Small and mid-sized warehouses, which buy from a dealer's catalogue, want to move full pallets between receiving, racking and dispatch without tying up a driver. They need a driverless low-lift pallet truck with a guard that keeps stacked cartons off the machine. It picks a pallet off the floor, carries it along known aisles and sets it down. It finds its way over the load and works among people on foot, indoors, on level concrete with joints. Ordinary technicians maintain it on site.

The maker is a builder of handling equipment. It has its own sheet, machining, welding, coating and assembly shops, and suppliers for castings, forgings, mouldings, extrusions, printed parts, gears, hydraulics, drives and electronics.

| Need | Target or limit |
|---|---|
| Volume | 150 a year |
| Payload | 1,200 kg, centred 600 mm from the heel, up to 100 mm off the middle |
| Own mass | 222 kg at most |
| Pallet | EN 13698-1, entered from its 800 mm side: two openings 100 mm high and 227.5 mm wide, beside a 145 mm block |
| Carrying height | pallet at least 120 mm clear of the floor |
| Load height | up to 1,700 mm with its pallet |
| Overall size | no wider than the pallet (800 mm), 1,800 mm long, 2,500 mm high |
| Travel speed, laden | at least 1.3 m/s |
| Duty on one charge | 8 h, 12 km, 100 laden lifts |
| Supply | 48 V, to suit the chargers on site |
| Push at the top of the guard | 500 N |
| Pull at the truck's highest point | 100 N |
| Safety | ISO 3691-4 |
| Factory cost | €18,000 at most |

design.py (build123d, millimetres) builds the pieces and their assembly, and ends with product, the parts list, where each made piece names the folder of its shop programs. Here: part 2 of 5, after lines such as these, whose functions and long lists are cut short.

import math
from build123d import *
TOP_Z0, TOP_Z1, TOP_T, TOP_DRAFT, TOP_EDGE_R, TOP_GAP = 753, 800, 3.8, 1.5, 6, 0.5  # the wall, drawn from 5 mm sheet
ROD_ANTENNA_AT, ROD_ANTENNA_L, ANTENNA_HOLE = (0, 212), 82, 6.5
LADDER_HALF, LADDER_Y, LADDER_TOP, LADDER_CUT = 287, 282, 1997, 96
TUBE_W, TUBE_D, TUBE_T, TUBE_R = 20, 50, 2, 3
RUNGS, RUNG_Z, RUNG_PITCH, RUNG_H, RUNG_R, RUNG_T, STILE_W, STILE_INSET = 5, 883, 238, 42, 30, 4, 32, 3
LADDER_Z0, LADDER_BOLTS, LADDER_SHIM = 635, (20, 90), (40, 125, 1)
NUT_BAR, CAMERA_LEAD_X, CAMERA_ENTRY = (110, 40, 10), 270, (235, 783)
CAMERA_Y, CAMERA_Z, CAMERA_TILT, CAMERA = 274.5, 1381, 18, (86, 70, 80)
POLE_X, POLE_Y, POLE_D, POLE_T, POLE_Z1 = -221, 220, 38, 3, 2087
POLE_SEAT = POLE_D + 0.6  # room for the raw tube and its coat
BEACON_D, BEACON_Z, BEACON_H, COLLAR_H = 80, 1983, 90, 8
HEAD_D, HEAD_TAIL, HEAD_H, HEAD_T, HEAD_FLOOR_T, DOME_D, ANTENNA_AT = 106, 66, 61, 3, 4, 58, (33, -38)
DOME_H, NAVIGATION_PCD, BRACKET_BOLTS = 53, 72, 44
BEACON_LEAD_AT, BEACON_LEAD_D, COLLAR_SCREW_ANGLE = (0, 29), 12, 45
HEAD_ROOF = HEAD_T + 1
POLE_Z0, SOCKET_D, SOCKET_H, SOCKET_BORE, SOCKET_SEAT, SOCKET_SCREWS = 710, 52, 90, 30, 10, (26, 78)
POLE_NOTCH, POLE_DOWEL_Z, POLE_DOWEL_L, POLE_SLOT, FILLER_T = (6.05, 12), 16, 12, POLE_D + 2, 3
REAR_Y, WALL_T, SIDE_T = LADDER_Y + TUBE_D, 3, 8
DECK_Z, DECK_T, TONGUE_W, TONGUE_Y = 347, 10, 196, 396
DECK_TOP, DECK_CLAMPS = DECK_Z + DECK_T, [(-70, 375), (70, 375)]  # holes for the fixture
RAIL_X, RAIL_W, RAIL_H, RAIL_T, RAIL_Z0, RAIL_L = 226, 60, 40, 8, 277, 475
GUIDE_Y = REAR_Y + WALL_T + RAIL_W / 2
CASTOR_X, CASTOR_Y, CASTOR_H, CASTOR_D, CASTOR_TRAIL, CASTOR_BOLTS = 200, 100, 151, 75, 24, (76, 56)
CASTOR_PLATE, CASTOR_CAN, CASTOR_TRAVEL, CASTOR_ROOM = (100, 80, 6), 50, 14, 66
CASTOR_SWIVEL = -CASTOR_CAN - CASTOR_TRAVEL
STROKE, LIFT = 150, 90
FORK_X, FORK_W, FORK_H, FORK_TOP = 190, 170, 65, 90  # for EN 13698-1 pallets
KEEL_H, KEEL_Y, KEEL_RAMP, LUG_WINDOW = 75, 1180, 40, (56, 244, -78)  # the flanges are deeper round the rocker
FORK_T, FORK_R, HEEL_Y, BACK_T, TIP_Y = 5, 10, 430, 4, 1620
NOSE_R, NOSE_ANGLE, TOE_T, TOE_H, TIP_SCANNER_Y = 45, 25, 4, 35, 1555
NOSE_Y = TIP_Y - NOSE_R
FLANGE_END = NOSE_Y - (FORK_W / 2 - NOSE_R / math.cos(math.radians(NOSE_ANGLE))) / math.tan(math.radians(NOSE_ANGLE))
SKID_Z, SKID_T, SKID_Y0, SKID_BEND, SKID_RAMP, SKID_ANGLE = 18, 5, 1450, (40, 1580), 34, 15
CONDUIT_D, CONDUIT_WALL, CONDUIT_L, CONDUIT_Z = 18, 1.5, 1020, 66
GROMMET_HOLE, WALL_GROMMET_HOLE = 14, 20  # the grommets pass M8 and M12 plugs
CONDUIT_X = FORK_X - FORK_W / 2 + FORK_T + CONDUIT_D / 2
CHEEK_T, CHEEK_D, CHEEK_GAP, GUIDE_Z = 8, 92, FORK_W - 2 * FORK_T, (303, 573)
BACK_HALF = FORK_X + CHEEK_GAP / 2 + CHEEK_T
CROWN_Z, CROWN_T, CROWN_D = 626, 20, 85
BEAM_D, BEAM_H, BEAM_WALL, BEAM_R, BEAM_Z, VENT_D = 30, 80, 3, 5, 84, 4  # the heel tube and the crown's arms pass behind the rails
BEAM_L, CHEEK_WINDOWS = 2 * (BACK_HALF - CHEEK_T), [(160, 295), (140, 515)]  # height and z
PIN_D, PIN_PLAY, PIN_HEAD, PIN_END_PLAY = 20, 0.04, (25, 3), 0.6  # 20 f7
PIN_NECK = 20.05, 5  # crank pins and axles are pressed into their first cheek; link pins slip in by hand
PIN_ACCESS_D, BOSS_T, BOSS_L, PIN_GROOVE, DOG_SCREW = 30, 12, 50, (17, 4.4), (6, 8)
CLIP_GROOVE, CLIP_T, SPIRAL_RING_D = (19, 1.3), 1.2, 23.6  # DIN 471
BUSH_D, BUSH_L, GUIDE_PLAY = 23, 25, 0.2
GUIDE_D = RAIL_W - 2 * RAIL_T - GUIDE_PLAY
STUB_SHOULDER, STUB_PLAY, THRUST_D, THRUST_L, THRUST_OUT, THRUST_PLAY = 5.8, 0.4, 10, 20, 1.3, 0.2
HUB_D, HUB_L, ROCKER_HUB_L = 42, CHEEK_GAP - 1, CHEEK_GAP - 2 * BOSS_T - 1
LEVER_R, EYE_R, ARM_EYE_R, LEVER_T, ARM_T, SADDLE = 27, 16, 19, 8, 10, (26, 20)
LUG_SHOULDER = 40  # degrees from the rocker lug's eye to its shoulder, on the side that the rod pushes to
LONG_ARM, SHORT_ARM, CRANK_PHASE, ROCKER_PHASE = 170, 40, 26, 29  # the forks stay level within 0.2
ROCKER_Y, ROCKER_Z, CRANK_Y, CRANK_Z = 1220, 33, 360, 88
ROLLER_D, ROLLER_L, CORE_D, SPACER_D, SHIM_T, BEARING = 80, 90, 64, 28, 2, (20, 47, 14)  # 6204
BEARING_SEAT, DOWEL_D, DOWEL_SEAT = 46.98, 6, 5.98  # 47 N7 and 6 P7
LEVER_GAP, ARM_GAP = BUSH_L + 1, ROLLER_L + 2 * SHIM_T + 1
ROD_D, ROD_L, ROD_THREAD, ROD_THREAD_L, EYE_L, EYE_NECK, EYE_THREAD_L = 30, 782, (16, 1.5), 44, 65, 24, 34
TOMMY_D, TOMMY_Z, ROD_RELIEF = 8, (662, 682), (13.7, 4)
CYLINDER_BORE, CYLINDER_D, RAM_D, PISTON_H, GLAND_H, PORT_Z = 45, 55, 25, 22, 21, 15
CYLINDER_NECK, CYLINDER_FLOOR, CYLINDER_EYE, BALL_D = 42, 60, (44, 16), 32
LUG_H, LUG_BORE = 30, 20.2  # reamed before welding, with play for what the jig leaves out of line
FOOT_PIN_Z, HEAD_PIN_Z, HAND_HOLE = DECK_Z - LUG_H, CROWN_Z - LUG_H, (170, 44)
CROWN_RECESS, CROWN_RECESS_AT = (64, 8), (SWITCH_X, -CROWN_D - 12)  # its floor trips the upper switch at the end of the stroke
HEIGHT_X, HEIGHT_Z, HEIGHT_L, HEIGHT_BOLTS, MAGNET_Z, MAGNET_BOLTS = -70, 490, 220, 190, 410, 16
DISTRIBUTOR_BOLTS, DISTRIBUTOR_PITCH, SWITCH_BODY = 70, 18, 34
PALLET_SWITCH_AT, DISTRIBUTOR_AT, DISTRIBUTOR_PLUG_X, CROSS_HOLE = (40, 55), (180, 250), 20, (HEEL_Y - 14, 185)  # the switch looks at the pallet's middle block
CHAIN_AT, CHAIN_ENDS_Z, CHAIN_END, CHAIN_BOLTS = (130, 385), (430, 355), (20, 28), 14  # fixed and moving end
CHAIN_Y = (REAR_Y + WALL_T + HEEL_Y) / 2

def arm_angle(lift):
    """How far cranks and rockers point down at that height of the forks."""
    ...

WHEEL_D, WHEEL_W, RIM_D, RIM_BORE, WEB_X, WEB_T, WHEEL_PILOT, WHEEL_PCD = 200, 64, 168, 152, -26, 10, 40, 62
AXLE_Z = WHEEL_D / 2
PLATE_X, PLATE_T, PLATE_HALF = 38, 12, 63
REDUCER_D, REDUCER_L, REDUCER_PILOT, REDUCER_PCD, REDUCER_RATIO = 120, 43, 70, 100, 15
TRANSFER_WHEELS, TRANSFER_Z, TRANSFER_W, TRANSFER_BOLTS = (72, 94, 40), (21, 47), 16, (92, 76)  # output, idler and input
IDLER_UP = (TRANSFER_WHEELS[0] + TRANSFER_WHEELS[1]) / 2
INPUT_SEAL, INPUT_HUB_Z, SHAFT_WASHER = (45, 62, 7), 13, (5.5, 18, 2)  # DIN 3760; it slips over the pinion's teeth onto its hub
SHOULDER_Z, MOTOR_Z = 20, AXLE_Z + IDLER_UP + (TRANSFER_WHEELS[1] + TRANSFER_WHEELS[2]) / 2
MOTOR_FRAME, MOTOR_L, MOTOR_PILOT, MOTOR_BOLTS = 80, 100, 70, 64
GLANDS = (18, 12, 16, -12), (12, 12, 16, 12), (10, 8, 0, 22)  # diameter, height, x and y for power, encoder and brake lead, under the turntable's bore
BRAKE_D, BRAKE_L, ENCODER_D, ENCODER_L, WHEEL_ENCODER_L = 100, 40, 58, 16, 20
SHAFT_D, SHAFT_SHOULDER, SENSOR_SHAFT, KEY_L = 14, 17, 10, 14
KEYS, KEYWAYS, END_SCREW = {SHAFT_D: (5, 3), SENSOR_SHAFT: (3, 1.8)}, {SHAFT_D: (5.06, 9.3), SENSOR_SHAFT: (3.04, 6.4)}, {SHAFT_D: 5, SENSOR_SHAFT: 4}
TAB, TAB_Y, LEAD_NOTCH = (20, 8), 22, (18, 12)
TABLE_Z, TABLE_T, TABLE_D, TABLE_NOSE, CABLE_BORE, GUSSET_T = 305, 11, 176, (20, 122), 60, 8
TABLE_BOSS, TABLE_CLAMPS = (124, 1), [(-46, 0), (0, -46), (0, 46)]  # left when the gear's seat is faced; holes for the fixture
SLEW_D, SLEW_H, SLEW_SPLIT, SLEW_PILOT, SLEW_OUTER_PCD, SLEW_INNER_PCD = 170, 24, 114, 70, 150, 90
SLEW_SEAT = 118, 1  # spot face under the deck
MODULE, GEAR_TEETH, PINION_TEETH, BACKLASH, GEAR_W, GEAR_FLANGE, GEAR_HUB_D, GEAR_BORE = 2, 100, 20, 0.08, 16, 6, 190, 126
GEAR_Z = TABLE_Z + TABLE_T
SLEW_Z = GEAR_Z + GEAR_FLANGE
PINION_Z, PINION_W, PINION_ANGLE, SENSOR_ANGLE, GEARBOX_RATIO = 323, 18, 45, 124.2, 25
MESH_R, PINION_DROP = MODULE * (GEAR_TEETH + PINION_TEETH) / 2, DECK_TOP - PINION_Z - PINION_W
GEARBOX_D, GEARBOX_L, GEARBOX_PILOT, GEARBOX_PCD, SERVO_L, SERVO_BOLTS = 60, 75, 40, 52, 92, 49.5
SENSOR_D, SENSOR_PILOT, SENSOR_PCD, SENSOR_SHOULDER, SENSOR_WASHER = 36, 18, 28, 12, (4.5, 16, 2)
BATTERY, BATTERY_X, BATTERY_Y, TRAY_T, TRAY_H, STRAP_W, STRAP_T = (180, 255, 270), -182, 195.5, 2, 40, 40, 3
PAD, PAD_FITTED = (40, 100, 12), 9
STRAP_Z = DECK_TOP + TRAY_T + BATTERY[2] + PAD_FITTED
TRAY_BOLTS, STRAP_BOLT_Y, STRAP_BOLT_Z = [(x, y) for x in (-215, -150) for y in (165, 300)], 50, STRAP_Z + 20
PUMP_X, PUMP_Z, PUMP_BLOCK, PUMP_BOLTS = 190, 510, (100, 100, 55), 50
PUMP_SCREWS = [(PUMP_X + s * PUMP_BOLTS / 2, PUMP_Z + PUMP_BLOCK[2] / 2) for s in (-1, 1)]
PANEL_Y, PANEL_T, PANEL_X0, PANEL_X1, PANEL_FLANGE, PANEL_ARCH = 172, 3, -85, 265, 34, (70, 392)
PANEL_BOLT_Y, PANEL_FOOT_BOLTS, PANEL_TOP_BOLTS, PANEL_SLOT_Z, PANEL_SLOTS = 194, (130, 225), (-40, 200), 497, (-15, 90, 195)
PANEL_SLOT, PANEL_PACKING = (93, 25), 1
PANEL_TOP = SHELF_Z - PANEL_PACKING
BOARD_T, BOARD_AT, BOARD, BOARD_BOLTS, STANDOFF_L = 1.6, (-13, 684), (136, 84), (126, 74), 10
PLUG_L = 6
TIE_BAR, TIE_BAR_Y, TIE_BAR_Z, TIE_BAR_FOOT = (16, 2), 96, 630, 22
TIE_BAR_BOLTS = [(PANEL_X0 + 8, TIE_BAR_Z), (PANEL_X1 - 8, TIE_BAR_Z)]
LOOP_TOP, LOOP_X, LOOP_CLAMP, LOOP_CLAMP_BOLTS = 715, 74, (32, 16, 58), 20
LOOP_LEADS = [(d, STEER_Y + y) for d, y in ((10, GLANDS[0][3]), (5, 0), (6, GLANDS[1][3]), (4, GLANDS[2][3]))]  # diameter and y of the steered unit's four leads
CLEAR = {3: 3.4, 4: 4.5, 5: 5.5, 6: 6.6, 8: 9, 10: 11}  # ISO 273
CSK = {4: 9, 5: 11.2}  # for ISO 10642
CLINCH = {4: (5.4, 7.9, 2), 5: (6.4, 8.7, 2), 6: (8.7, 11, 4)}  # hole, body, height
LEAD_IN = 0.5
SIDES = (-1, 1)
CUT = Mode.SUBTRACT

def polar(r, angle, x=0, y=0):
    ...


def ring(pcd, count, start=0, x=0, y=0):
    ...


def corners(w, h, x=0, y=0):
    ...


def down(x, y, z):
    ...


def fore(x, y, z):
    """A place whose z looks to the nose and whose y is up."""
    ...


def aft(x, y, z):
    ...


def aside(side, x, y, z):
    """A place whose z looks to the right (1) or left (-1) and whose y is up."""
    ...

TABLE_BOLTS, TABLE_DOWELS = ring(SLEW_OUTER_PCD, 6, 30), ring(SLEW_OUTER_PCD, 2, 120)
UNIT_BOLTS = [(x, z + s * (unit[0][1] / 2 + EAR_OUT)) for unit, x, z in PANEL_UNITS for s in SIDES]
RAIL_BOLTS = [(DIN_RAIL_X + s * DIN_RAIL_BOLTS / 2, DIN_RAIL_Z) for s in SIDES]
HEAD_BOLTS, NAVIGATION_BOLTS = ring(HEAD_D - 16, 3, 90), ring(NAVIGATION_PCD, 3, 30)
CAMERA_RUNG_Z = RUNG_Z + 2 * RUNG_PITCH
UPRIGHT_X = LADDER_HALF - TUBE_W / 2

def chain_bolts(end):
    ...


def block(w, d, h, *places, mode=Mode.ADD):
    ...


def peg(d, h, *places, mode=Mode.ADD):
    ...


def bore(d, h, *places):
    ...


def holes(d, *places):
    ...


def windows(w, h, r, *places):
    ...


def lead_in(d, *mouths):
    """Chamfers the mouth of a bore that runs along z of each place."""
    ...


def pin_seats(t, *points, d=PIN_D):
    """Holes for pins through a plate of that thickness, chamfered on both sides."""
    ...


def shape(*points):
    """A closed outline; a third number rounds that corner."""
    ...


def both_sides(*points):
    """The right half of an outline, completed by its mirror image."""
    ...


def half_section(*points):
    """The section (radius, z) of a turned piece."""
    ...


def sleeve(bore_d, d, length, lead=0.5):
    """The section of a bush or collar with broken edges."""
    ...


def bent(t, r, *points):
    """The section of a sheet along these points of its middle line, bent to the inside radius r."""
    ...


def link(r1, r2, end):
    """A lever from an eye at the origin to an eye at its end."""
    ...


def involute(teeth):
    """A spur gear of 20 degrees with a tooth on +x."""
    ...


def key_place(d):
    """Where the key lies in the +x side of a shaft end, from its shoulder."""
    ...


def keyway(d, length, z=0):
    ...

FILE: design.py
def make_toe_guard():
    t, angle = TOE_T / 2, math.radians(NOSE_ANGLE)
    apex = (NOSE_R - t) / math.sin(angle)
    root = (apex - FLANGE_END + NOSE_Y - t * math.sin(angle)) * math.tan(angle), FLANGE_END - NOSE_Y + t * math.sin(angle)
    with BuildPart() as p:
        extrude(bent(TOE_T, NOSE_R - TOE_T, root, (0, apex), (-root[0], root[1])), TOE_H, dir=(0, 0, 1))
    return p.part


def make_skid():
    """Lies under the fork's scanner, and rises to the tip to ride over a pallet's bottom boards."""
    (neck, bend), half = SKID_BEND, CHEEK_GAP / 2
    pivot = Axis((0, bend - SKID_Y0, 2 * SKID_T), (1, 0, 0))
    with BuildPart() as p:
        extrude(shape(*both_sides((half, 0), (half, FLANGE_END - SKID_Y0), (neck, bend - SKID_Y0))), SKID_T)
        revolve(p.faces().sort_by(Axis.Y)[-1], pivot, SKID_ANGLE)
        extrude((Pos(0, bend - SKID_Y0) * shape(*both_sides((neck, 0), (neck - 18, SKID_RAMP, 14)))).rotate(pivot, SKID_ANGLE), SKID_T)
    return p.part


def make_fork_boss():
    height = 2 * (ROCKER_Z + KEEL_H - FORK_TOP)
    with BuildPart() as p:
        with BuildSketch():
            RectangleRounded(BOSS_L, height, 8)
        extrude(amount=BOSS_T)
        pin_seats(BOSS_T, (0, 0))
        bore(DOG_SCREW[0], height, fore(0, 0, BOSS_T / 2))
    return p.part


def make_conduit():
    with BuildPart() as p:
        peg(CONDUIT_D, CONDUIT_L)
        bore(CONDUIT_D - 2 * CONDUIT_WALL, CONDUIT_L)
    return p.part


def make_fork_back():
    low, top, notch = FORK_TOP - FORK_H, CROWN_Z + CROWN_T, FORK_TOP - FORK_T - 2
    with BuildPart() as p:
        with BuildSketch():
            add(shape(*both_sides((FORK_X - 18, low), (FORK_X - 18, notch, 5), (FORK_X + 18, notch, 5), (FORK_X + 18, low), (BACK_HALF, low), (BACK_HALF, top, 10))))
            holes(GROMMET_HOLE, *[(s * CONDUIT_X, CONDUIT_Z) for s in SIDES])
            holes(12, PALLET_SWITCH_AT)
            holes(14, *[(x, z - LIFT) for x, z in PUMP_SCREWS])  # for the key to the pump's screws
            windows(*HAND_HOLE, 15, (0, HEAD_PIN_Z - 5))  # to the ram's pin
            holes(4, *[(DISTRIBUTOR_AT[0] + s * DISTRIBUTOR_BOLTS / 2, DISTRIBUTOR_AT[1]) for s in SIDES])
        extrude(amount=BACK_T)
        with Locations(*[down(x, z, 0) for x, z in chain_bolts(1)]):
            CounterSinkHole(CLEAR[4] / 2, CSK[4] / 2, BACK_T, 90)
    return p.part


def cheek():
    """A side cheek of the carriage, from the heel forward, with the hole that the rod's pin goes through."""
    eye = polar(SHORT_ARM, 270 - CRANK_PHASE + arm_angle(LIFT), CRANK_Y - HEEL_Y, CRANK_Z)
    with BuildSketch() as sketch:
        add(shape((0, FORK_TOP - FORK_H), (0, CROWN_Z), (-CHEEK_D, CROWN_Z), (-CHEEK_D, FORK_TOP - FORK_H, 15)))
        holes(PIN_ACCESS_D, eye)
    return sketch.sketch


def make_outer_cheek():
    with BuildPart() as p:
        with BuildSketch():
            add(cheek())
        extrude(amount=CHEEK_T)
        pin_seats(CHEEK_T, (CRANK_Y - HEEL_Y, CRANK_Z), *[(GUIDE_Y - HEEL_Y, z) for z in GUIDE_Z])
    return p.part


def make_inner_cheek():
    with BuildPart() as p:
        with BuildSketch():
            add(cheek())
            with Locations((0, BEAM_Z + BEAM_H / 2)):
                RectangleRounded(2 * BEAM_D + 0.4, BEAM_H + 0.4, BEAM_R, mode=CUT)
            for height, z in CHEEK_WINDOWS:
                windows(CHEEK_D / 2, height, 20, (-CHEEK_D / 2 + 5, z))
            holes(GROMMET_HOLE, (CROSS_HOLE[0] - HEEL_Y, CROSS_HOLE[1]))
            holes(CLEAR[4], *[(GUIDE_Y - HEEL_Y, MAGNET_Z + s * MAGNET_BOLTS / 2) for s in SIDES])
        extrude(amount=CHEEK_T)
        pin_seats(CHEEK_T, (CRANK_Y - HEEL_Y, CRANK_Z))
    return p.part


def make_crown_plate():
    """Takes the ram between the inner cheeks; its arms tie these to the guided outer ones."""
    shoulder = FORK_X - CHEEK_GAP / 2 + 8
    with BuildPart() as p:
        extrude(shape(*both_sides((shoulder, -CROWN_D, 8), (shoulder, -BEAM_D, 40), (BACK_HALF, -BEAM_D), (BACK_HALF, 0))), CROWN_T)
        bore(*CROWN_RECESS, down(*CROWN_RECESS_AT, CROWN_T))
    return p.part


def make_heel_tube():
    """Runs from one outer cheek to the other, across both forks' heels."""
    with BuildPart() as p:
        with BuildSketch():
            RectangleRounded(BEAM_D, BEAM_H, BEAM_R)
            RectangleRounded(BEAM_D - 2 * BEAM_WALL, BEAM_H - 2 * BEAM_WALL, BEAM_R - BEAM_WALL, mode=CUT)
        extrude(amount=BEAM_L)
        bore(VENT_D, BEAM_WALL, aside(1, -BEAM_D / 2, 0, BEAM_L / 2))
    return p.part


def make_cylinder_lug():
    r = CYLINDER_EYE[0] / 2
    with BuildPart() as p:
        with BuildSketch():
            Circle(r)
            add(shape(*both_sides((r, 0), (r - 2, LUG_H))))
        extrude(amount=LEVER_T)
        pin_seats(LEVER_T, (0, 0), d=LUG_BORE)
    return p.part


STUB_L = FORK_X + CHEEK_GAP / 2 - RAIL_X - RAIL_T - THRUST_OUT - THRUST_PLAY


def clip_end(r, seat, end):
    """The end of a pin's section: the groove for a circlip at seat, and a lead-in."""
    d, w = CLIP_GROOVE
    return (r, seat), (d / 2, seat), (d / 2, seat + w), (r, seat + w), (r, end - 0.8), (r - 0.8, end), (0, end)


def make_guide_stub():
    r = (PIN_D - PIN_PLAY) / 2
    with BuildPart() as p:
        revolve(half_section((0, -CHEEK_T), (r - 1, -CHEEK_T), (r, 1 - CHEEK_T), (r, 0), (15, 0), (15, STUB_SHOULDER), (r, STUB_SHOULDER),
                             *clip_end(r, STUB_SHOULDER + BUSH_L + STUB_PLAY, STUB_L)), Axis.Z)
        bore(THRUST_D, STUB_L, (0, 0, 0))
        bore(CLEAR[THRUST_D], CHEEK_T + STUB_L - THRUST_L, (0, 0, -CHEEK_T))
    return p.part


def make_guide_roller():
    with BuildPart() as p:
        revolve(sleeve(BUSH_D, GUIDE_D, BUSH_L, 1), Axis.Z)
    return p.part


def pin(grip, pressed=True):
    r, neck, (d, h), seat = (PIN_D - PIN_PLAY) / 2, PIN_NECK[0] / 2, PIN_HEAD, grip + PIN_END_PLAY
    root = [(neck + 0.4, 0), (neck, 0.4), (neck, PIN_NECK[1]), (r, PIN_NECK[1] + 0.5)] if pressed else [(r + 0.4, 0), (r, 0.4)]
    with BuildPart() as p:
        revolve(half_section((0, -h), (d / 2 - 1, -h), (d / 2, 1 - h), (d / 2, 0), *root, *clip_end(r, seat, seat + 4)), Axis.Z)
    return p.part


CRANK_GRIP, LINK_GRIP, AXLE_GRIP = CHEEK_GAP + 2 * CHEEK_T, LEVER_GAP + 2 * LEVER_T, ARM_GAP + 2 * ARM_T


def make_crank_pin():
    return pin(CRANK_GRIP)


ROCKER_PIN_L = FORK_W - 2
PIN_GROOVE_Z = (ROCKER_PIN_L - CHEEK_GAP + BOSS_T - PIN_GROOVE[1]) / 2


def make_rocker_pin():
    """It has no head, and ends inside the fork's flanks; a set screw stands in each groove."""
    r, (d, w), z = (PIN_D - PIN_PLAY) / 2, PIN_GROOVE, PIN_GROOVE_Z
    end = [(0, 0), (r - 0.8, 0), (r, 0.8), (r, z), (d / 2, z), (d / 2, z + w), (r, z + w)]
    with BuildPart() as p:
        revolve(half_section(*end, *[(x, ROCKER_PIN_L - z) for x, z in reversed(end)]), Axis.Z)
    return p.part


def make_link_pin():
    return pin(LINK_GRIP, pressed=False)


def make_roller_axle():
    return pin(AXLE_GRIP)


def make_lever_hub():
    with BuildPart() as p:
        revolve(sleeve(BUSH_D, HUB_D, HUB_L), Axis.Z)
    return p.part


def make_rocker_hub():
    with BuildPart() as p:
        revolve(sleeve(BUSH_D, HUB_D, ROCKER_HUB_L), Axis.Z)
    return p.part


def lever(t, *eyes, shoulders=(), saddle=False):
    """A web joins its eyes and shoulders, and backs the rod's pin. A saddle is open underneath, and hangs no lower than its hub."""
    (gap, low), ends = SADDLE, [*eyes, *shoulders]
    with BuildPart() as p:
        with BuildSketch():
            for end, r in ends:
                add(link(LEVER_R, r, end))
            for (a, r1), (b, r2) in zip(ends, ends[1:]):
                add(Pos(*a) * link(r1, r2, (b[0] - a[0], b[1] - a[1])))
            holes(HUB_D + 0.2, (0, 0))
            if saddle:
                add(shape(*both_sides((gap / 2, 0), (gap / 2, -low), (LONG_ARM, -low), (LONG_ARM, -2 * LEVER_R))), mode=CUT)
        extrude(amount=t)
        pin_seats(t, *[eye for eye, r in eyes])
    return p.part


CRANK_EYE, ROCKER_EYE = polar(SHORT_ARM, 270 - CRANK_PHASE), polar(SHORT_ARM, 90 + ROCKER_PHASE)


def make_crank_cheek():
    return lever(LEVER_T, ((-LONG_ARM, 0), ARM_EYE_R), (CRANK_EYE, EYE_R))


def make_rocker_arm():
    return lever(ARM_T, ((LONG_ARM, 0), ARM_EYE_R), saddle=True)


def make_rocker_lug():
    return lever(LEVER_T, (ROCKER_EYE, EYE_R), shoulders=[(polar(SHORT_ARM, 90 + ROCKER_PHASE - LUG_SHOULDER), EYE_R)], saddle=True)


def make_push_rod():
    """Its far end has a left-hand thread: a tommy bar in its cross holes turns it, and so levels the fork."""
    r, (d, pitch), (relief, width) = ROD_D / 2, ROD_THREAD, ROD_RELIEF
    end = [(0, 0), (d / 2 - 1.2, 0), (d / 2, 1.2), (d / 2, ROD_THREAD_L), (r - 1, ROD_THREAD_L), (r, ROD_THREAD_L + 1)]
    far = [*end[:3], (d / 2, ROD_THREAD_L - width), (relief / 2, ROD_THREAD_L - width), (relief / 2, ROD_THREAD_L), *end[4:]]
    with BuildPart() as p:
        revolve(half_section(*end, *[(x, ROD_L - z) for x, z in reversed(far)]), Axis.Z)
        bore(TOMMY_D, ROD_D, aside(1, -r, 0, TOMMY_Z[0]), fore(0, r, TOMMY_Z[1]))
    return p.part


def make_rod_eye():
    with BuildPart() as p:
        with BuildSketch() as sketch:
            Circle(EYE_R)
            Rectangle(EYE_L, EYE_NECK, align=(Align.MIN, Align.CENTER))
            fillet(sketch.vertices().filter_by_position(Axis.X, 1, EYE_R), 10)
            holes(BUSH_D, (0, 0))
        extrude(amount=BUSH_L / 2, both=True)
        chamfer(p.edges().filter_by(GeomType.CIRCLE).filter_by(lambda e: e.is_closed), LEAD_IN)
        bore(ROD_THREAD[0], EYE_THREAD_L, aside(-1, EYE_L, 0, 0))
    return p.part


def make_left_hand_eye():
    return make_rod_eye()


def make_roller_core():
    r, seat, w = CORE_D / 2, BEARING_SEAT / 2, BEARING[2]
    end = [(seat - 2.5, w), (seat, w), (seat, 0.5), (seat + 0.5, 0), (r, 0)]
    with BuildPart() as p:
        revolve(half_section(*end, *[(x, ROLLER_L - z) for x, z in reversed(end)]), Axis.Z)
    return p.part


def tread(bore_d, d, width, edge):
    with BuildPart() as p:
        revolve(half_section((bore_d / 2, 0), (d / 2, 0, edge), (d / 2, width, edge), (bore_d / 2, width)), Axis.Z)
    return p.part


def make_roller_tread():
    return tread(CORE_D, ROLLER_D, ROLLER_L, 3)


def make_bearing_spacer():
    with BuildPart() as p:
        revolve(sleeve(PIN_D + 0.5, SPACER_D, ROLLER_L - 2 * BEARING[2]), Axis.Z)
    return p.part


# ---- Steered drive unit ----
def make_wheel_hub():
    r, inner, web, pilot = RIM_D / 2, RIM_BORE / 2, WEB_X + WHEEL_W / 2, WHEEL_PILOT / 2
    with BuildPart() as p:
        revolve(half_section((inner, 0), (r, 0), (r, WHEEL_W), (inner + 1, WHEEL_W), (inner, WHEEL_W - 1), (inner, web + WEB_T + 4), (inner - 4, web + WEB_T),
                             (pilot + 0.5, web + WEB_T), (pilot, web + WEB_T - 0.5), (pilot, web), (inner - web, web)), Axis.Z)
        bore(CLEAR[8], WHEEL_W, *ring(WHEEL_PCD, 6))
    return p.part


def make_tyre():
    return tread(RIM_D, WHEEL_D, WHEEL_W, 6)


def make_turntable():
    with BuildPart() as p:
        with BuildSketch():
            Circle(TABLE_D / 2)
            add(shape(*both_sides((TABLE_NOSE[0] / 2, -TABLE_NOSE[1], 4), (TABLE_NOSE[0] / 2, 0))))
            holes(CLEAR[8], *TABLE_BOLTS)
            holes(DOWEL_SEAT, *TABLE_DOWELS)
        extrude(amount=TABLE_T)
        peg(*TABLE_BOSS, (0, 0, TABLE_T))
        with BuildSketch():
            Circle(CABLE_BORE / 2)
            with Locations(*TABLE_CLAMPS):
                Circle(CLEAR[6] / 2)
            with Locations(*[(PLATE_X + PLATE_T / 2, s * TAB_Y) for s in SIDES]):
                Rectangle(PLATE_T + 0.2, TAB[0] + 0.2)
        extrude(amount=TABLE_T + TABLE_BOSS[1], mode=CUT)
    return p.part


TRANSFER_SCREWS = corners(*TRANSFER_BOLTS, 0, IDLER_UP)


def make_wheel_plate():
    motor, top = MOTOR_Z - AXLE_Z, TABLE_Z - AXLE_Z
    with BuildPart() as p:
        with BuildSketch():
            Circle(PLATE_HALF)
            Rectangle(2 * PLATE_HALF, top, align=(Align.CENTER, Align.MIN))
            with Locations(*[(s * TAB_Y, top) for s in SIDES]):
                Rectangle(*TAB, align=(Align.CENTER, Align.MIN))
            windows(LEAD_NOTCH[0], 2 * LEAD_NOTCH[1], 4, (0, top))
            holes(REDUCER_PILOT, (0, 0))
            holes(MOTOR_PILOT, (0, motor))
            holes(CLEAR[8], *ring(REDUCER_PCD, 6))
            holes(CLEAR[6], *corners(MOTOR_BOLTS, MOTOR_BOLTS, 0, motor))
            holes(6, *TRANSFER_SCREWS)
        extrude(amount=PLATE_T)
        lead_in(REDUCER_PILOT, Pos())
        lead_in(MOTOR_PILOT, Pos(0, motor))
    return p.part


def make_gusset():
    with BuildPart() as p:
        extrude(shape((0, 0), (-80, 0), (-80, -10), (-10, -104), (0, -104)), GUSSET_T)
    return p.part


def make_ring_gear():
    height, seat = PINION_Z + PINION_W - 1 - GEAR_Z, SLEW_D / 2
    with BuildPart() as p:
        peg(GEAR_HUB_D, height)
        extrude(Pos(0, 0, height - GEAR_W) * involute(GEAR_TEETH), GEAR_W)
        revolve(half_section((0, 0), (GEAR_BORE / 2, 0), (GEAR_BORE / 2, GEAR_FLANGE), (seat, GEAR_FLANGE), (seat, height - 1), (seat + 1, height), (0, height)), Axis.Z, mode=CUT)
        bore(CLEAR[8], GEAR_FLANGE, *TABLE_BOLTS)
        bore(DOWEL_D, GEAR_FLANGE, *TABLE_DOWELS)
    return p.part


def pinion(d):
    with BuildPart() as p:
        extrude(involute(PINION_TEETH), PINION_W)
        lead_in(d, Pos(), down(0, 0, PINION_W))
        bore(d, PINION_W)
        keyway(d, PINION_W)
    return p.part


def make_steering_pinion():
    return pinion(SHAFT_D)


def make_encoder_pinion():
    return pinion(SENSOR_SHAFT)


# ---- Ladder frame, pole and head ----
def hoop_tube(length, start, end):
    """A 50 x 20 tube along z, its 20 along x, mitred by these angles on its middle line."""
    with BuildPart() as p:
        with BuildSketch(Plane.XY.offset(-TUBE_W)):
            RectangleRounded(TUBE_W, TUBE_D, TUBE_R)
            RectangleRounded(TUBE_W - 2 * TUBE_T, TUBE_D - 2 * TUBE_T, TUBE_R - TUBE_T, mode=CUT)
        extrude(amount=length + 2 * TUBE_W)
        split(bisect_by=Plane(Rot(0, start, 0)), keep=Keep.TOP)
        split(bisect_by=Plane(Pos(0, 0, length) * Rot(0, -end, 0)), keep=Keep.BOTTOM)
    return p.part


MITRE = 22.5
HOOP_CUT = LADDER_CUT - TUBE_W / 2 * (1 - math.tan(math.radians(MITRE)))
HOOP_TOP = LADDER_TOP - TUBE_W / 2
UPRIGHT_L, CORNER_L, TOP_BAR_L = HOOP_TOP - HOOP_CUT - LADDER_Z0, HOOP_CUT * math.sqrt(2), 2 * (UPRIGHT_X - HOOP_CUT)

def make_upright():
    with BuildPart() as p:
        add(hoop_tube(UPRIGHT_L, 0, MITRE))
        bore(CLEAR[10], TUBE_W, *[aside(1, 0, 0, z) for z in LADDER_BOLTS])
    return p.part


def make_hoop_corner():
    return hoop_tube(CORNER_L, MITRE, MITRE)


def make_top_bar():
    return hoop_tube(TOP_BAR_L, MITRE, MITRE)


def make_nut_bar():
    with BuildPart() as p:
        block(NUT_BAR[2], NUT_BAR[1], NUT_BAR[0])
        bore(10, NUT_BAR[2], *[aside(1, -NUT_BAR[2] / 2, 0, z) for z in LADDER_BOLTS])
    return p.part


def make_ladder_shim():
    w, h, t = LADDER_SHIM
    with BuildPart() as p:
        with BuildSketch():
            RectangleRounded(w, h, 5, align=(Align.CENTER, Align.MIN))
            holes(CLEAR[10] + 1, *[(0, z) for z in LADDER_BOLTS])
        extrude(amount=t)
    return p.part


def make_rung_plate():
    def hoop(inset, bottom, *r):
        cut = LADDER_CUT - inset * (1 - math.tan(math.radians(MITRE)))
        x, z = LADDER_HALF - inset, LADDER_TOP - inset
        return shape(*both_sides((x, bottom, *r), (x, z - cut, *r), (x - cut, z, *r)))

    inner = 2 * (LADDER_HALF - STILE_W)
    with BuildPart() as p:
        with BuildSketch():
            with Locations((0, -RUNG_Z)):
                add(hoop(STILE_INSET, TOP_Z1 + 3))
                windows(inner, RUNG_PITCH - RUNG_H, RUNG_R, *[(0, RUNG_Z + (k - 0.5) * RUNG_PITCH) for k in range(RUNGS)])
                add(hoop(STILE_W, RUNG_Z + (RUNGS - 1) * RUNG_PITCH + RUNG_H / 2, RUNG_R - 10), mode=CUT)
                holes(CLEAR[5], *[(s * BRACKET_BOLTS / 2, CAMERA_RUNG_Z) for s in SIDES])
        extrude(amount=RUNG_T)
    return p.part


CAMERA_BOLTS = [(14, -22), (-10, -22)]  # back and up from the camera's middle, along its own axes
CAMERA_AT = Pos(0, CAMERA_Y, CAMERA_Z) * Rot(CAMERA_TILT, 0, 0)


def make_camera_bracket():
    t, x = TRAY_T / 2, (CAMERA[0] + TRAY_T) / 2
    bolts = [(CAMERA_AT * Pos(0, y, z)).position - Vector(0, REAR_Y, CAMERA_RUNG_Z) for y, z in CAMERA_BOLTS]
    with BuildPart() as p:
        extrude(bent(TRAY_T, TRAY_T, (-x, -68), (-x, -t), (x, -t), (x, -68)), RUNG_H / 2 - 2, both=True)
        bore(CLEAR[4], 4 * x, *[aside(1, -2 * x, b.Y, b.Z) for b in bolts])
        bore(CLINCH[5][0], TRAY_T, *[fore(s * BRACKET_BOLTS / 2, 0, 0) for s in SIDES])
    return p.part


def make_pole():
    with BuildPart() as p:
        peg(POLE_D, POLE_Z1 - POLE_Z0)
        bore(POLE_D - 2 * POLE_T, POLE_Z1 - POLE_Z0)
        block(POLE_D, *POLE_NOTCH, (POLE_D / 2, 0, 0), mode=CUT)  # the notch for the socket's dowel
    return p.part


def make_beacon_collar():
    with BuildPart() as p:
        revolve(sleeve(POLE_SEAT, BEACON_D, COLLAR_H), Axis.Z)
        bore(4, BEACON_D, Rot(0, 0, COLLAR_SCREW_ANGLE) * aft(0, 0, COLLAR_H / 2))
        bore(BEACON_LEAD_D, COLLAR_H, BEACON_LEAD_AT)
    return p.part


def head_plan(inset):
    r = HEAD_D / 2 - inset
    with BuildSketch() as sketch:
        Circle(r)
        add(shape((0, -r), (HEAD_TAIL - inset, -r, 14 - inset), (HEAD_TAIL - inset, r, 14 - inset), (0, r)))
    return sketch.sketch


def make_head_floor():
    with BuildPart() as p:
        with BuildSketch():
            add(head_plan(0))
            holes(POLE_D - 2 * POLE_T - 2, (0, 0))
            holes(CLEAR[3], *HEAD_BOLTS)
            holes(ANTENNA_HOLE, ANTENNA_AT)
            holes(GROMMET_HOLE, BEACON_LEAD_AT)
        extrude(amount=HEAD_FLOOR_T)
    return p.part


def make_head_shell():
    with BuildPart() as p:
        extrude(head_plan(0), HEAD_H)
        fillet(p.faces().sort_by(Axis.Z)[-1].edges(), 4)
        extrude(head_plan(HEAD_T), HEAD_H - HEAD_ROOF, mode=CUT)
        peg(11, HEAD_H - HEAD_T, *HEAD_BOLTS)
        bore(2.3, 13, *HEAD_BOLTS)
        bore(DOME_D + 1, HEAD_H)
        with Locations(*[(x, y, HEAD_H) for x, y in NAVIGATION_BOLTS]):
            CounterSinkHole(CLEAR[4] / 2, CSK[4] / 2, HEAD_ROOF, 90)
    return p.part


# ---- Supply and controls ----
def make_battery_tray():
    t, x = TRAY_T / 2, BATTERY[0] / 2 + 0.5 + TRAY_T / 2
    with BuildPart() as p:
        extrude(Plane.XZ * bent(TRAY_T, TRAY_T, (-x, TRAY_H), (-x, t), (x, t), (x, TRAY_H)), BATTERY[1] / 2 - 3, both=True)
        bore(CLEAR[4], TRAY_T, *[(x - BATTERY_X, y - BATTERY_Y) for x, y in TRAY_BOLTS])
    return p.part


def make_battery_strap():
    t, front, top, back = STRAP_T / 2, -BATTERY[1] / 2, STRAP_Z - DECK_TOP, REAR_Y - BATTERY_Y
    with BuildPart() as p:
        extrude(Plane.YZ * bent(STRAP_T, STRAP_T, (front - 30, t), (front - t, t), (front - t, top + t), (back - t, top + t), (back - t, top + 32)), STRAP_W / 2, both=True)
        bore(CLEAR[6], STRAP_T, (0, STRAP_BOLT_Y - BATTERY_Y, 0), fore(0, back, STRAP_BOLT_Z - DECK_TOP))
    return p.part


def make_electronics_plate():
    t, height, (arch_x, arch_z) = PANEL_T / 2, PANEL_TOP - DECK_TOP, PANEL_ARCH
    on_face = lambda places: [aft(x, 0, z - DECK_TOP) for x, z in places]
    with BuildPart() as p:
        extrude(Plane.YZ.offset(PANEL_X0) * bent(PANEL_T, PANEL_T, (PANEL_FLANGE, t), (t, t), (t, height - t), (PANEL_FLANGE, height - t)), PANEL_X1 - PANEL_X0, dir=(1, 0, 0))
        with BuildSketch(Plane.XZ):
            with Locations((PANEL_X0, 0)):
                RectangleRounded(2 * (arch_x - PANEL_X0), 2 * (arch_z - DECK_TOP), 10)
        extrude(amount=-PANEL_FLANGE, mode=CUT)
        with BuildSketch(Plane.XZ):
            with Locations(*[(x, PANEL_SLOT_Z - DECK_TOP) for x in PANEL_SLOTS]):
                SlotOverall(*PANEL_SLOT)
        extrude(amount=-PANEL_T, mode=CUT)
        bore(CLINCH[4][0], PANEL_T, *on_face(UNIT_BOLTS + RAIL_BOLTS + TIE_BAR_BOLTS))
        bore(CLEAR[4], PANEL_T, *on_face([(LOOP_X + s * LOOP_CLAMP_BOLTS / 2, TIE_BAR_Z) for s in SIDES]))
        bore(4.2, PANEL_T, *on_face(corners(*BOARD_BOLTS, *BOARD_AT)))
        bore(CLINCH[5][0], PANEL_T, *[(x, PANEL_BOLT_Y - PANEL_Y, 0) for x in PANEL_FOOT_BOLTS], *[down(x, PANEL_BOLT_Y - PANEL_Y, height) for x in PANEL_TOP_BOLTS])
    return p.part


def make_tie_bar():
    (width, thick), out = TIE_BAR, TIE_BAR_Y - PANEL_Y
    t, left, right = thick / 2, PANEL_X0 + TIE_BAR_FOOT, PANEL_X1 - TIE_BAR_FOOT
    with BuildPart() as p:
        extrude(bent(thick, thick, (PANEL_X0, -t), (left, -t), (left, out + t), (right, out + t), (right, -t), (PANEL_X1, -t)), width / 2, both=True)
        bore(CLEAR[4], thick, *[fore(x, 0, 0) for x, z in TIE_BAR_BOLTS])
    return p.part


def make_output_board():
    with BuildPart() as p:
        with BuildSketch():
            Rectangle(*BOARD)
            holes(3.2, *corners(*BOARD_BOLTS))
        extrude(amount=BOARD_T)
    return p.part


# ---- Standard parts ----
def shank(d, length, top=0):
    return (0, -length), (d / 2 - 0.6, -length), (d / 2, 0.6 - length), (d / 2, top)


def hex_socket(key, top, depth):
    with BuildSketch(Plane.XY.offset(top)) as socket:
        RegularPolygon(key / 2, 6, major_radius=False)
    extrude(socket.sketch, -depth, mode=CUT)


def cap_screw(d, length):
    r, key = {3: (2.75, 2.5), 4: (3.5, 3), 5: (4.25, 4), 6: (5, 5), 8: (6.5, 6), 10: (8, 8)}[d]
    with BuildPart() as p:
        revolve(half_section(*shank(d, length), (r, 0), (r, 0.9 * d), (r - 0.1 * d, d), (0, d)), Axis.Z)
        hex_socket(key, d, 0.55 * d)
    return p.part


def button_screw(d, length):
    r, key = {4: (3.8, 2.5), 5: (4.75, 3), 8: (7, 5), 10: (8.75, 6)}[d]
    h = 0.55 * d
    with BuildPart() as p:
        revolve(half_section(*shank(d, length), (r, 0), (r, 0.15 * h), (0.85 * r, 0.55 * h), (0.45 * r, h), (0, h)), Axis.Z)
        hex_socket(key, h, 0.6 * h)
    return p.part


def countersunk_screw(d, length):
    with BuildPart() as p:
        revolve(half_section(*shank(d, length, -0.62 * d), (1.12 * d, 0), (0, 0)), Axis.Z)
        hex_socket(0.62 * d, 0, 0.45 * d)
    return p.part


def set_screw(d, length):
    with BuildPart() as p:
        revolve(half_section(*shank(d, length), (0, 0)), Axis.Z)
        hex_socket(d / 2, 0, 0.4 * d)
    return p.part


def make_dog_screw():
    d, length = DOG_SCREW
    with BuildPart() as p:
        revolve(half_section((0, -length), (2, -length), (2, 1.75 - length), (d / 2, 2.5 - length), (d / 2, 0), (0, 0)), Axis.Z)
        hex_socket(d / 2, 0, 0.4 * d)
    return p.part


def tapping_screw(length):
    with BuildPart() as p:
        revolve(half_section((0, -length), (0.3, -length), (1.45, 2.3 - length), (1.45, 0), (2.75, 0), (2.75, 1.4), (1.8, 2.4), (0, 2.4)), Axis.Z)
    return p.part


def nut(d, flats, height):
    with BuildPart() as p:
        with BuildSketch():
            RegularPolygon(flats / 2, 6, major_radius=False)
            holes(d, (0, 0))
        extrude(amount=height)
    return p.part


def washer(bore_d, d, t):
    with BuildPart() as p:
        peg(d, t)
        bore(bore_d, t)
    return p.part


def clinch_nut(d):
    hole, body, height = CLINCH[d]
    with BuildPart() as p:
        peg(body, height)
        peg(hole, 0.9, (0, 0, -0.9))
        bore(d, height + 0.9, (0, 0, -0.9))
    return p.part


def dowel(length):
    with BuildPart() as p:
        revolve(half_section((0, 0), (2.6, 0), (3, 1), (3, length - 1), (2.6, length), (0, length)), Axis.Z)
    return p.part


def parallel_key(d):
    with BuildPart() as p:
        with BuildSketch():
            SlotOverall(KEY_L, KEYS[d][0], rotation=90)
        extrude(amount=KEYS[d][0])
    return p.part


def make_circlip():
    with BuildPart() as p:
        with BuildSketch():
            with Locations((-0.5, 0)):
                Circle(11.7)
            with Locations((11.3, -3), (11.3, 3)):
                Circle(2.4)
            holes(CLIP_GROOVE[0], (0, 0))
            holes(2, (11.5, -3), (11.5, 3))
            with Locations((11, 0)):
                Rectangle(8, 1.6, mode=CUT)
        extrude(amount=CLIP_T)
    return p.part


def grommet(hole, flange=2):
    r = hole / 2
    with BuildPart() as p:
        revolve(half_section((r - 1.7, -7), (r - 0.4, -7), (r + 0.4, -6), (r + 0.4, 0), (r + flange, 0), (r + flange, 1.5, 0.5), (r - 1.7, 1.5, 0.5)), Axis.Z)
    return p.part


def make_slot_grommet():
    length, width = PANEL_SLOT
    with BuildPart() as p:
        for grown, start, height in ((4, 0, 1.5), (0.4, -PANEL_T, PANEL_T), (1, -PANEL_T - 1.5, 1.5)):
            with BuildSketch(Plane.XY.offset(start)):
                SlotOverall(length + grown, width + grown)
                SlotOverall(length - 3, width - 3, mode=CUT)
            extrude(amount=height)
    return p.part


def cable_tie(size):  # the strap is drawn for the thickest cable
    d, height = size
    with BuildPart() as p:
        block(2 * height, 2 * height, 2)
        block(5, d, height)
        peg(d + 3, 5, aside(1, -2.5, 0, height))
        bore(d + 0.6, 5, aside(1, -2.5, 0, height))
    return p.part


def make_loop_clamp():
    with BuildPart() as p:
        block(*LOOP_CLAMP)
        for d, y in LOOP_LEADS:
            bore(d + 0.2, LOOP_CLAMP[1], aft(0, -LOOP_CLAMP[1] / 2, y - PANEL_Y - PANEL_T))
        bore(4, 10, *[(s * LOOP_CLAMP_BOLTS / 2, 0) for s in SIDES])
    return p.part


def make_chain_end():
    out = HEEL_Y - CHAIN_Y
    with BuildPart() as p:
        block(*CHAIN_END, out + 9)
        bore(7.2, CHAIN_END[1], aft(0, -CHAIN_END[1] / 2, out))
        bore(4, 12, *[(0, s * CHAIN_BOLTS / 2) for s in SIDES])
    return p.part


def make_battery_pad():
    with BuildPart() as p:
        block(*PAD)
    return p.part


def make_bush():
    with BuildPart() as p:
        revolve(sleeve(PIN_D, BUSH_D, BUSH_L, 0.3), Axis.Z)
    return p.part


# ---- Bought units of the drive ----
def shaft_end(z, d=SHAFT_D):
    """A keyed shaft end with a tapped centre, from its shoulder at z."""
    length, key = PINION_W - 0.5, KEYS[d][0]
    revolve(half_section((0, z), (d / 2, z), (d / 2, z + length - 0.5), (d / 2 - 0.5, z + length), (0, z + length)), Axis.Z)
    with BuildSketch(Plane(Pos(0, 0, z) * key_place(d))) as seat:
        SlotOverall(KEY_L, key, rotation=90)
    extrude(seat.sketch, key, mode=CUT)
    bore(END_SCREW[d], 13, down(0, 0, z + length))


def make_traction_motor():
    with BuildPart() as p:
        with BuildSketch():
            RectangleRounded(MOTOR_FRAME, MOTOR_FRAME, 6)
        extrude(amount=-MOTOR_L)
        block(3, 2, MOTOR_L - 36, *[Rot(0, 0, a) * Pos(x, MOTOR_FRAME / 2 - 1, 18 - MOTOR_L) for a in (90, 180, 270) for x in range(-24, 25, 8)], mode=CUT)
        peg(MOTOR_PILOT - 0.04, 3)
        for d, h, x, y in GLANDS:
            peg(d, h, aft(y, MOTOR_FRAME / 2, x - PLATE_X))
        bore(44, MOTOR_L - 20, (0, 0, 8 - MOTOR_L))
        bore(SHAFT_SHOULDER + 0.1, MOTOR_L + 3, (0, 0, -MOTOR_L))
        bore(6, 12, *[down(x, y, 0) for x, y in corners(MOTOR_BOLTS, MOTOR_BOLTS)])
    return p.part


def make_traction_rotor():
    tail = MOTOR_L + BRAKE_L + ENCODER_L - 9
    with BuildPart() as p:
        peg(43, MOTOR_L - 20.4, (0, 0, 8.2 - MOTOR_L))
        peg(SHAFT_SHOULDER, tail + SHOULDER_Z, (0, 0, -tail))
        shaft_end(SHOULDER_Z)
    return p.part


def make_traction_brake():
    r = BRAKE_D / 2
    with BuildPart() as p:
        revolve(half_section((9, 0), (r, 0), (r, 6), (r - 4, 6), (r - 4, 10), (r, 10), (r, BRAKE_L - 4), (r - 4, BRAKE_L), (9, BRAKE_L)), Axis.Z)
        peg(8, 50, aside(-1, 2 - r, 0, BRAKE_L / 2))  # hand release, toward the nose and clear of the wheel's way off
    return p.part


def make_traction_encoder():
    with BuildPart() as p:
        revolve(half_section((9, 0), (ENCODER_D / 2, 0), (ENCODER_D / 2, ENCODER_L, 4), (0, ENCODER_L), (0, ENCODER_L - 8), (9, ENCODER_L - 8)), Axis.Z)
    return p.part


def make_wheel_reducer():
    r, pilot = REDUCER_D / 2, REDUCER_PILOT / 2
    with BuildPart() as p:
        revolve(half_section((50, -REDUCER_L), (r - 2, -REDUCER_L), (r, 2 - REDUCER_L), (r, 0), (pilot, 0), (pilot, 9), (pilot - 1, 10), (8.55, 10), (8.55, -4),
                             (40.05, -4), (40.05, -18), (44.05, -18), (44.05, -28), (40.05, -28), (40.05, 7 - REDUCER_L), (50, 7 - REDUCER_L)), Axis.Z)
        bore(8, 15, *[down(x, y, 0) for x, y in ring(REDUCER_PCD, 6)])
    return p.part


def make_wheel_reducer_output():
    face, pilot = WEB_X + WEB_T - PLATE_X, WHEEL_PILOT / 2 - 0.02
    with BuildPart() as p:
        revolve(half_section((0, face - 7), (pilot - 1, face - 7), (pilot, face - 6), (pilot, face), (40, face), (40, -27.9), (44, -27.9), (44, -18.1), (0, -18.1)), Axis.Z)
        bore(8, 16, *[(x, y, face) for x, y in ring(WHEEL_PCD, 6)])
    return p.part


def make_wheel_reducer_input():
    with BuildPart() as p:
        peg(30, 13.7, (0, 0, -17.9))
        peg(SHAFT_SHOULDER, SHOULDER_Z + 5, (0, 0, -5))
        shaft_end(SHOULDER_Z)
    return p.part


TRANSFER_AXES = (0, 0), (0, IDLER_UP), (0, MOTOR_Z - AXLE_Z)
TRANSFER_MID = sum(TRANSFER_Z) / 2


def make_transfer_case():
    (low, high), (output, idler, entry) = TRANSFER_Z, TRANSFER_AXES
    with BuildPart() as p:
        with BuildSketch(Plane.XY.offset(low)):
            with Locations(idler):
                RectangleRounded(TRANSFER_BOLTS[0] + 16, TRANSFER_WHEELS[1] + 10, 10)
            add(link(42, 39, entry))
        extrude(amount=high - low)
        peg(78, low - PLATE_T, *[(x, y, PLATE_T) for x, y in (output, entry)])
        peg(14, low - PLATE_T, *[(x, y, PLATE_T) for x, y in TRANSFER_SCREWS])
        bore(CLEAR[6], high, *TRANSFER_SCREWS)
        for d, (x, y) in zip(TRANSFER_WHEELS, TRANSFER_AXES):
            bore(d + 2, TRANSFER_W + 0.4, (x, y, TRANSFER_MID - TRANSFER_W / 2 - 0.2))
        bore(26.1, high - 2, output, entry)
        bore(12.1, high - low - 3, (*idler, low + 1.5))
        bore(10.1, high, output)
        bore(INPUT_SEAL[0] + 1, TRANSFER_MID + TRANSFER_W / 2 + 1, entry)
        bore(INPUT_SEAL[1], INPUT_HUB_Z + INPUT_SEAL[2], entry)
    return p.part


def transfer_wheel(d):
    """A gear inside the bought gearbox, to its pitch circle; its teeth are left off"""
    peg(d - 0.2, TRANSFER_W, (0, 0, TRANSFER_MID - TRANSFER_W / 2))


def shaft_seat():
    bore(SHAFT_D + 0.02, PINION_W, (0, 0, SHOULDER_Z))
    keyway(SHAFT_D, PINION_W, SHOULDER_Z)


def make_transfer_input():
    """The pinion sits on the motor's shaft and has no bearing in the case, so only the reducer's shaft centres the gearbox; the mesh takes up 0.2 of centre error."""
    flank = TRANSFER_MID - TRANSFER_W / 2
    with BuildPart() as p:
        transfer_wheel(TRANSFER_WHEELS[2])
        revolve(half_section((0, INPUT_HUB_Z), (INPUT_SEAL[0] / 2, INPUT_HUB_Z), (INPUT_SEAL[0] / 2, flank - 3), (TRANSFER_WHEELS[2] / 2 - 1, flank), (0, flank)), Axis.Z)
        bore(SHAFT_SHOULDER + 1, SHOULDER_Z)
        shaft_seat()
        bore(SHAFT_WASHER[1] + 1, TRANSFER_W, (0, 0, SHOULDER_Z + PINION_W))
    return p.part


def make_transfer_idler():
    with BuildPart() as p:
        transfer_wheel(TRANSFER_WHEELS[1])
        peg(12, TRANSFER_Z[1] - TRANSFER_Z[0] - 4, (0, 0, TRANSFER_Z[0] + 2))
    return p.part


def make_transfer_output():
    with BuildPart() as p:
        transfer_wheel(TRANSFER_WHEELS[0])
        peg(10, TRANSFER_Z[1] + 10 - TRANSFER_MID, (0, 0, TRANSFER_MID))
        peg(26, TRANSFER_Z[1] - 2.5 - SHOULDER_Z, (0, 0, SHOULDER_Z))
        shaft_seat()
    return p.part


def make_wheel_encoder():
    with BuildPart() as p:
        revolve(half_section((5.05, 0), (ENCODER_D / 2, 0), (ENCODER_D / 2, WHEEL_ENCODER_L, 4), (0, WHEEL_ENCODER_L), (0, 11), (5.05, 11)), Axis.Z)
        peg(10, PLUG_L + 2, aft(0, ENCODER_D / 2 - 2, WHEEL_ENCODER_L / 2))
    return p.part


def race(play):
    """The parting between the slewing ring's two rings, upward."""
    r = SLEW_SPLIT / 2 + play
    return (r, 8 - play), (r + 4, 12), (r, 16 + play)


def make_slewing_outer_ring():
    r, split_r = SLEW_D / 2 - 0.02, SLEW_SPLIT / 2 + 0.05
    with BuildPart() as p:
        revolve(half_section((split_r, 0), (r - 1, 0), (r, 1), (r, SLEW_H), (split_r, SLEW_H), *race(0.05)[::-1]), Axis.Z)
        bore(8, SLEW_H, *TABLE_BOLTS)
    return p.part


def make_slewing_inner_ring():
    top, pilot = DECK_Z + SLEW_SEAT[1] - SLEW_Z, SLEW_PILOT / 2 - 0.02
    with BuildPart() as p:
        revolve(half_section((CABLE_BORE / 2, 1), (SLEW_SPLIT / 2, 1), *race(0), (SLEW_SPLIT / 2, top), (pilot, top), (pilot, top + 4), (pilot - 1, top + 5), (CABLE_BORE / 2, top + 5)), Axis.Z)
        bore(8, top, *ring(SLEW_INNER_PCD, 6))
    return p.part


def make_steering_gearbox():
    with BuildPart() as p:
        peg(GEARBOX_D, GEARBOX_L)
        block(GEARBOX_D + 2, GEARBOX_D + 2, 20, (0, 0, GEARBOX_L - 20))
        peg(GEARBOX_PILOT - 0.04, 4, (0, 0, -4))
        revolve(half_section((0, -4), (8.55, -4), (8.55, 12), (22, 12), (22, 48), (12, 48), (12, GEARBOX_L - 3), (25, GEARBOX_L - 3), (25, GEARBOX_L), (0, GEARBOX_L)), Axis.Z, mode=CUT)
        bore(5, 11, *ring(GEARBOX_PCD, 4))
        bore(4, 10, *[down(x, y, GEARBOX_L) for x, y in corners(SERVO_BOLTS, SERVO_BOLTS)])
    return p.part


def make_steering_gearbox_output():
    with BuildPart() as p:
        peg(43, 16, (0, 0, -28.1))
        peg(SHAFT_SHOULDER, PINION_DROP + 13, (0, 0, -13))
        shaft_end(PINION_DROP)
    return p.part


def make_steering_gearbox_input():
    with BuildPart() as p:
        peg(30, 19.5, (0, 0, 28.3))
        peg(23.9, 23, (0, 0, 47))
        bore(SHAFT_D, 21, down(0, 0, 70))
        block(4, 12, 21, (SHAFT_D / 2 + 0.5, 0, 49))
    return p.part


def make_steering_motor():
    with BuildPart() as p:
        with BuildSketch():
            RectangleRounded(GEARBOX_D, GEARBOX_D, 3)
        extrude(amount=SERVO_L)
        block(14, 14, SERVO_L, *[(x, y, 7) for x, y in corners(SERVO_BOLTS + 4, SERVO_BOLTS + 4)], mode=CUT)
        peg(49.96, 2.5, (0, 0, -2.5))
        peg(14, PLUG_L, *[(s * 12, 0, SERVO_L) for s in SIDES])
        bore(CLEAR[4], 7, *corners(SERVO_BOLTS, SERVO_BOLTS))
        bore(31, 55, (0, 0, 12))
        bore(SHAFT_D + 0.1, 80, (0, 0, -2.5))
    return p.part


def make_steering_rotor():
    with BuildPart() as p:
        peg(30, 54.6, (0, 0, 12.2))
        peg(SHAFT_D, 100, (0, 0, -25))
        block(4, SHAFT_D, 21, (SHAFT_D / 2 + 0.5, 0, -25), mode=CUT)
    return p.part


def make_angle_encoder():
    with BuildPart() as p:
        peg(SENSOR_D, 42)
        peg(SENSOR_PILOT - 0.04, 4, (0, 0, -4))
        peg(12, PLUG_L, (0, 0, 42))
        bore(SENSOR_SHOULDER + 0.1, 24, (0, 0, -4))
        bore(16, 4, (0, 0, 12))
        bore(3, 8, *ring(SENSOR_PCD, 3))
    return p.part


def make_angle_encoder_shaft():
    with BuildPart() as p:
        peg(SENSOR_SHOULDER, PINION_DROP + 19, (0, 0, -19))
        peg(15, 3.8, (0, 0, -15.9))
        shaft_end(PINION_DROP, SENSOR_SHAFT)
    return p.part


def make_castor_mount():
    w, d, t = CASTOR_PLATE
    with BuildPart() as p:
        with BuildSketch():
            RectangleRounded(w, d, 10)
            holes(CLEAR[8], *corners(*CASTOR_BOLTS))
        extrude(amount=-t)
        peg(54, CASTOR_CAN, down(0, 0, 0))
        block(34.1, 34.1, 10 + CASTOR_TRAVEL, (0, 0, 4 - CASTOR_CAN), mode=CUT)
        bore(30.1, 4, (0, 0, -CASTOR_CAN))
    return p.part


def make_castor_plunger():  # the coil spring above it is left out
    with BuildPart() as p:
        block(34, 34, 10, (0, 0, 4 - CASTOR_CAN))
        peg(30, 4 + CASTOR_TRAVEL, down(0, 0, 4 - CASTOR_CAN))
        revolve(Pos(0, 0, CASTOR_SWIVEL) * half_section((0, -0.1), (8.05, -0.1), (8.05, 5.9), (11.05, 5.9), (11.05, 12.1), (0, 12.1)), Axis.Z, mode=CUT)
    return p.part


def make_castor_fork():
    axle = CASTOR_TRAIL, CASTOR_D / 2 - CASTOR_H
    with BuildPart() as p:
        revolve(Pos(0, 0, CASTOR_SWIVEL) * half_section((0, -8), (29, -8), (29, -0.2), (8, -0.2), (8, 6), (11, 6), (11, 12), (0, 12)), Axis.Z)
        for x in (-19.5, 15.5):
            extrude(Plane.YZ.offset(x) * shape((-20, CASTOR_SWIVEL - 8), (20, CASTOR_SWIVEL - 8), (axle[0] + 16, axle[1] - 12, 10), (axle[0] - 10, axle[1] - 12, 10)), 4)
        peg(12, 39, aside(1, -19.5, *axle))
    return p.part


def make_castor_wheel():
    return tread(12.1, CASTOR_D, 30, 6)


# ---- Bought units of the lift ----
def ball_eye(neck):
    """An eye about x with a spherical seat, and its neck of that length along z."""
    d, width = CYLINDER_EYE
    peg(d, width, aside(1, -width / 2, 0, 0))
    block(width, 30, abs(neck), (0, 0, min(neck, 0)))
    Sphere(BALL_D / 2 + 0.05, rotation=(0, 90, 0), mode=CUT)


def make_lift_cylinder():
    top, port = CYLINDER_FLOOR + PISTON_H + STROKE + GLAND_H, DECK_TOP + PORT_Z - FOOT_PIN_Z
    with BuildPart() as p:
        ball_eye(CYLINDER_NECK)
        peg(CYLINDER_D, top - CYLINDER_NECK, (0, 0, CYLINDER_NECK))
        peg(18, CYLINDER_D / 2 + 16, fore(0, 0, port))
        bore(CYLINDER_BORE, STROKE + PISTON_H, (0, 0, CYLINDER_FLOOR))
        bore(RAM_D + 0.1, top, (0, 0, CYLINDER_FLOOR))
        bore(10, CYLINDER_FLOOR - port + 5, (0, 0, port - 5))
        bore(6, CYLINDER_D, fore(0, 0, port))
    return p.part


PISTON_L = HEAD_PIN_Z - FOOT_PIN_Z - CYLINDER_FLOOR


def make_lift_piston():
    neck = CYLINDER_EYE[0] / 2 + 2
    with BuildPart() as p:
        ball_eye(-neck)
        peg(RAM_D, PISTON_L - neck, (0, 0, -PISTON_L))
        peg(CYLINDER_BORE - 0.1, PISTON_H, (0, 0, -PISTON_L))
    return p.part


def make_cylinder_ball():
    with BuildPart() as p:
        Sphere(BALL_D / 2)
        peg(PIN_D + 4, BUSH_L, (0, 0, -BUSH_L / 2))
        block(BALL_D, BALL_D, BUSH_L, (0, 0, -BUSH_L / 2), mode=Mode.INTERSECT)
        bore(PIN_D, BUSH_L, (0, 0, -BUSH_L / 2))
    return p.part


def make_pump_block():
    w, d, h = PUMP_BLOCK
    with BuildPart() as p:
        block(w, d, h)
        peg(18, 12, aside(-1, -w / 2, -35, h / 2))
        peg(22, 14, aside(1, w / 2, -34, h / 2))  # relief valve
        bore(8, 15, *[fore(s * PUMP_BOLTS / 2, d / 2, h / 2) for s in SIDES])
    return p.part


def make_pump_motor():
    with BuildPart() as p:
        revolve(half_section((0, 0), (45, 0), (45, 12), (40, 12), (40, 128), (42, 128), (42, 150, 6), (0, 150)), Axis.Z)
        peg(20, 50, aside(-1, 0, 0, 112))
    return p.part


def make_oil_tank():
    with BuildPart() as p:
        revolve(half_section((44, 0), (46, 0), (46, 135, 12), (0, 135), (0, 133), (44, 133, 10)), Axis.Z)
        neck = Rot(0, 0, 35) * Pos(45, 0, 55) * Rot(0, 125, 0)
        peg(22, 50, neck * Pos(0, 0, -8))  # filler, toward the hatch
        peg(30, 14, neck * Pos(0, 0, 36))
    return p.part


def make_lowering_valve():
    with BuildPart() as p:
        peg(18, 40)
        peg(32, 30, (0, 0, 6))
        peg(12, 24, aft(0, 0, 21))
        peg(24, 6, (0, 0, 40))  # knob for lowering by hand
    return p.part


def make_height_sensor():
    with BuildPart() as p:
        block(24, HEIGHT_L, 20)
        peg(12, WALL_T + PLUG_L, down(0, 0, 0))
        bore(4, 10, *[(0, s * HEIGHT_BOLTS / 2, 0) for s in SIDES])
    return p.part


def make_height_magnet():
    with BuildPart() as p:
        block(16, 28, 42)
        bore(4, 10, *[(0, s * MAGNET_BOLTS / 2, 0) for s in SIDES])
    return p.part


def barrel_sensor(nose):
    """An M12 sensor whose collar bears on z = 0."""
    with BuildPart() as p:
        peg(12, nose + SWITCH_BODY, (0, 0, -nose))
        with BuildSketch():
            RegularPolygon(8.5, 6, major_radius=False)
        extrude(amount=4)
    return p.part


def make_distributor():
    with BuildPart() as p:
        block(56, 40, 24)
        block(DISTRIBUTOR_BOLTS + 12, 20, 4)
        peg(14, PLUG_L, aft(DISTRIBUTOR_PLUG_X, 20, 14))
        peg(10, PLUG_L, *[fore(k * DISTRIBUTOR_PITCH, -20, 14) for k in (-1, 0, 1)])
        bore(CLEAR[4], 4, *[(s * DISTRIBUTOR_BOLTS / 2, 0) for s in SIDES])
    return p.part
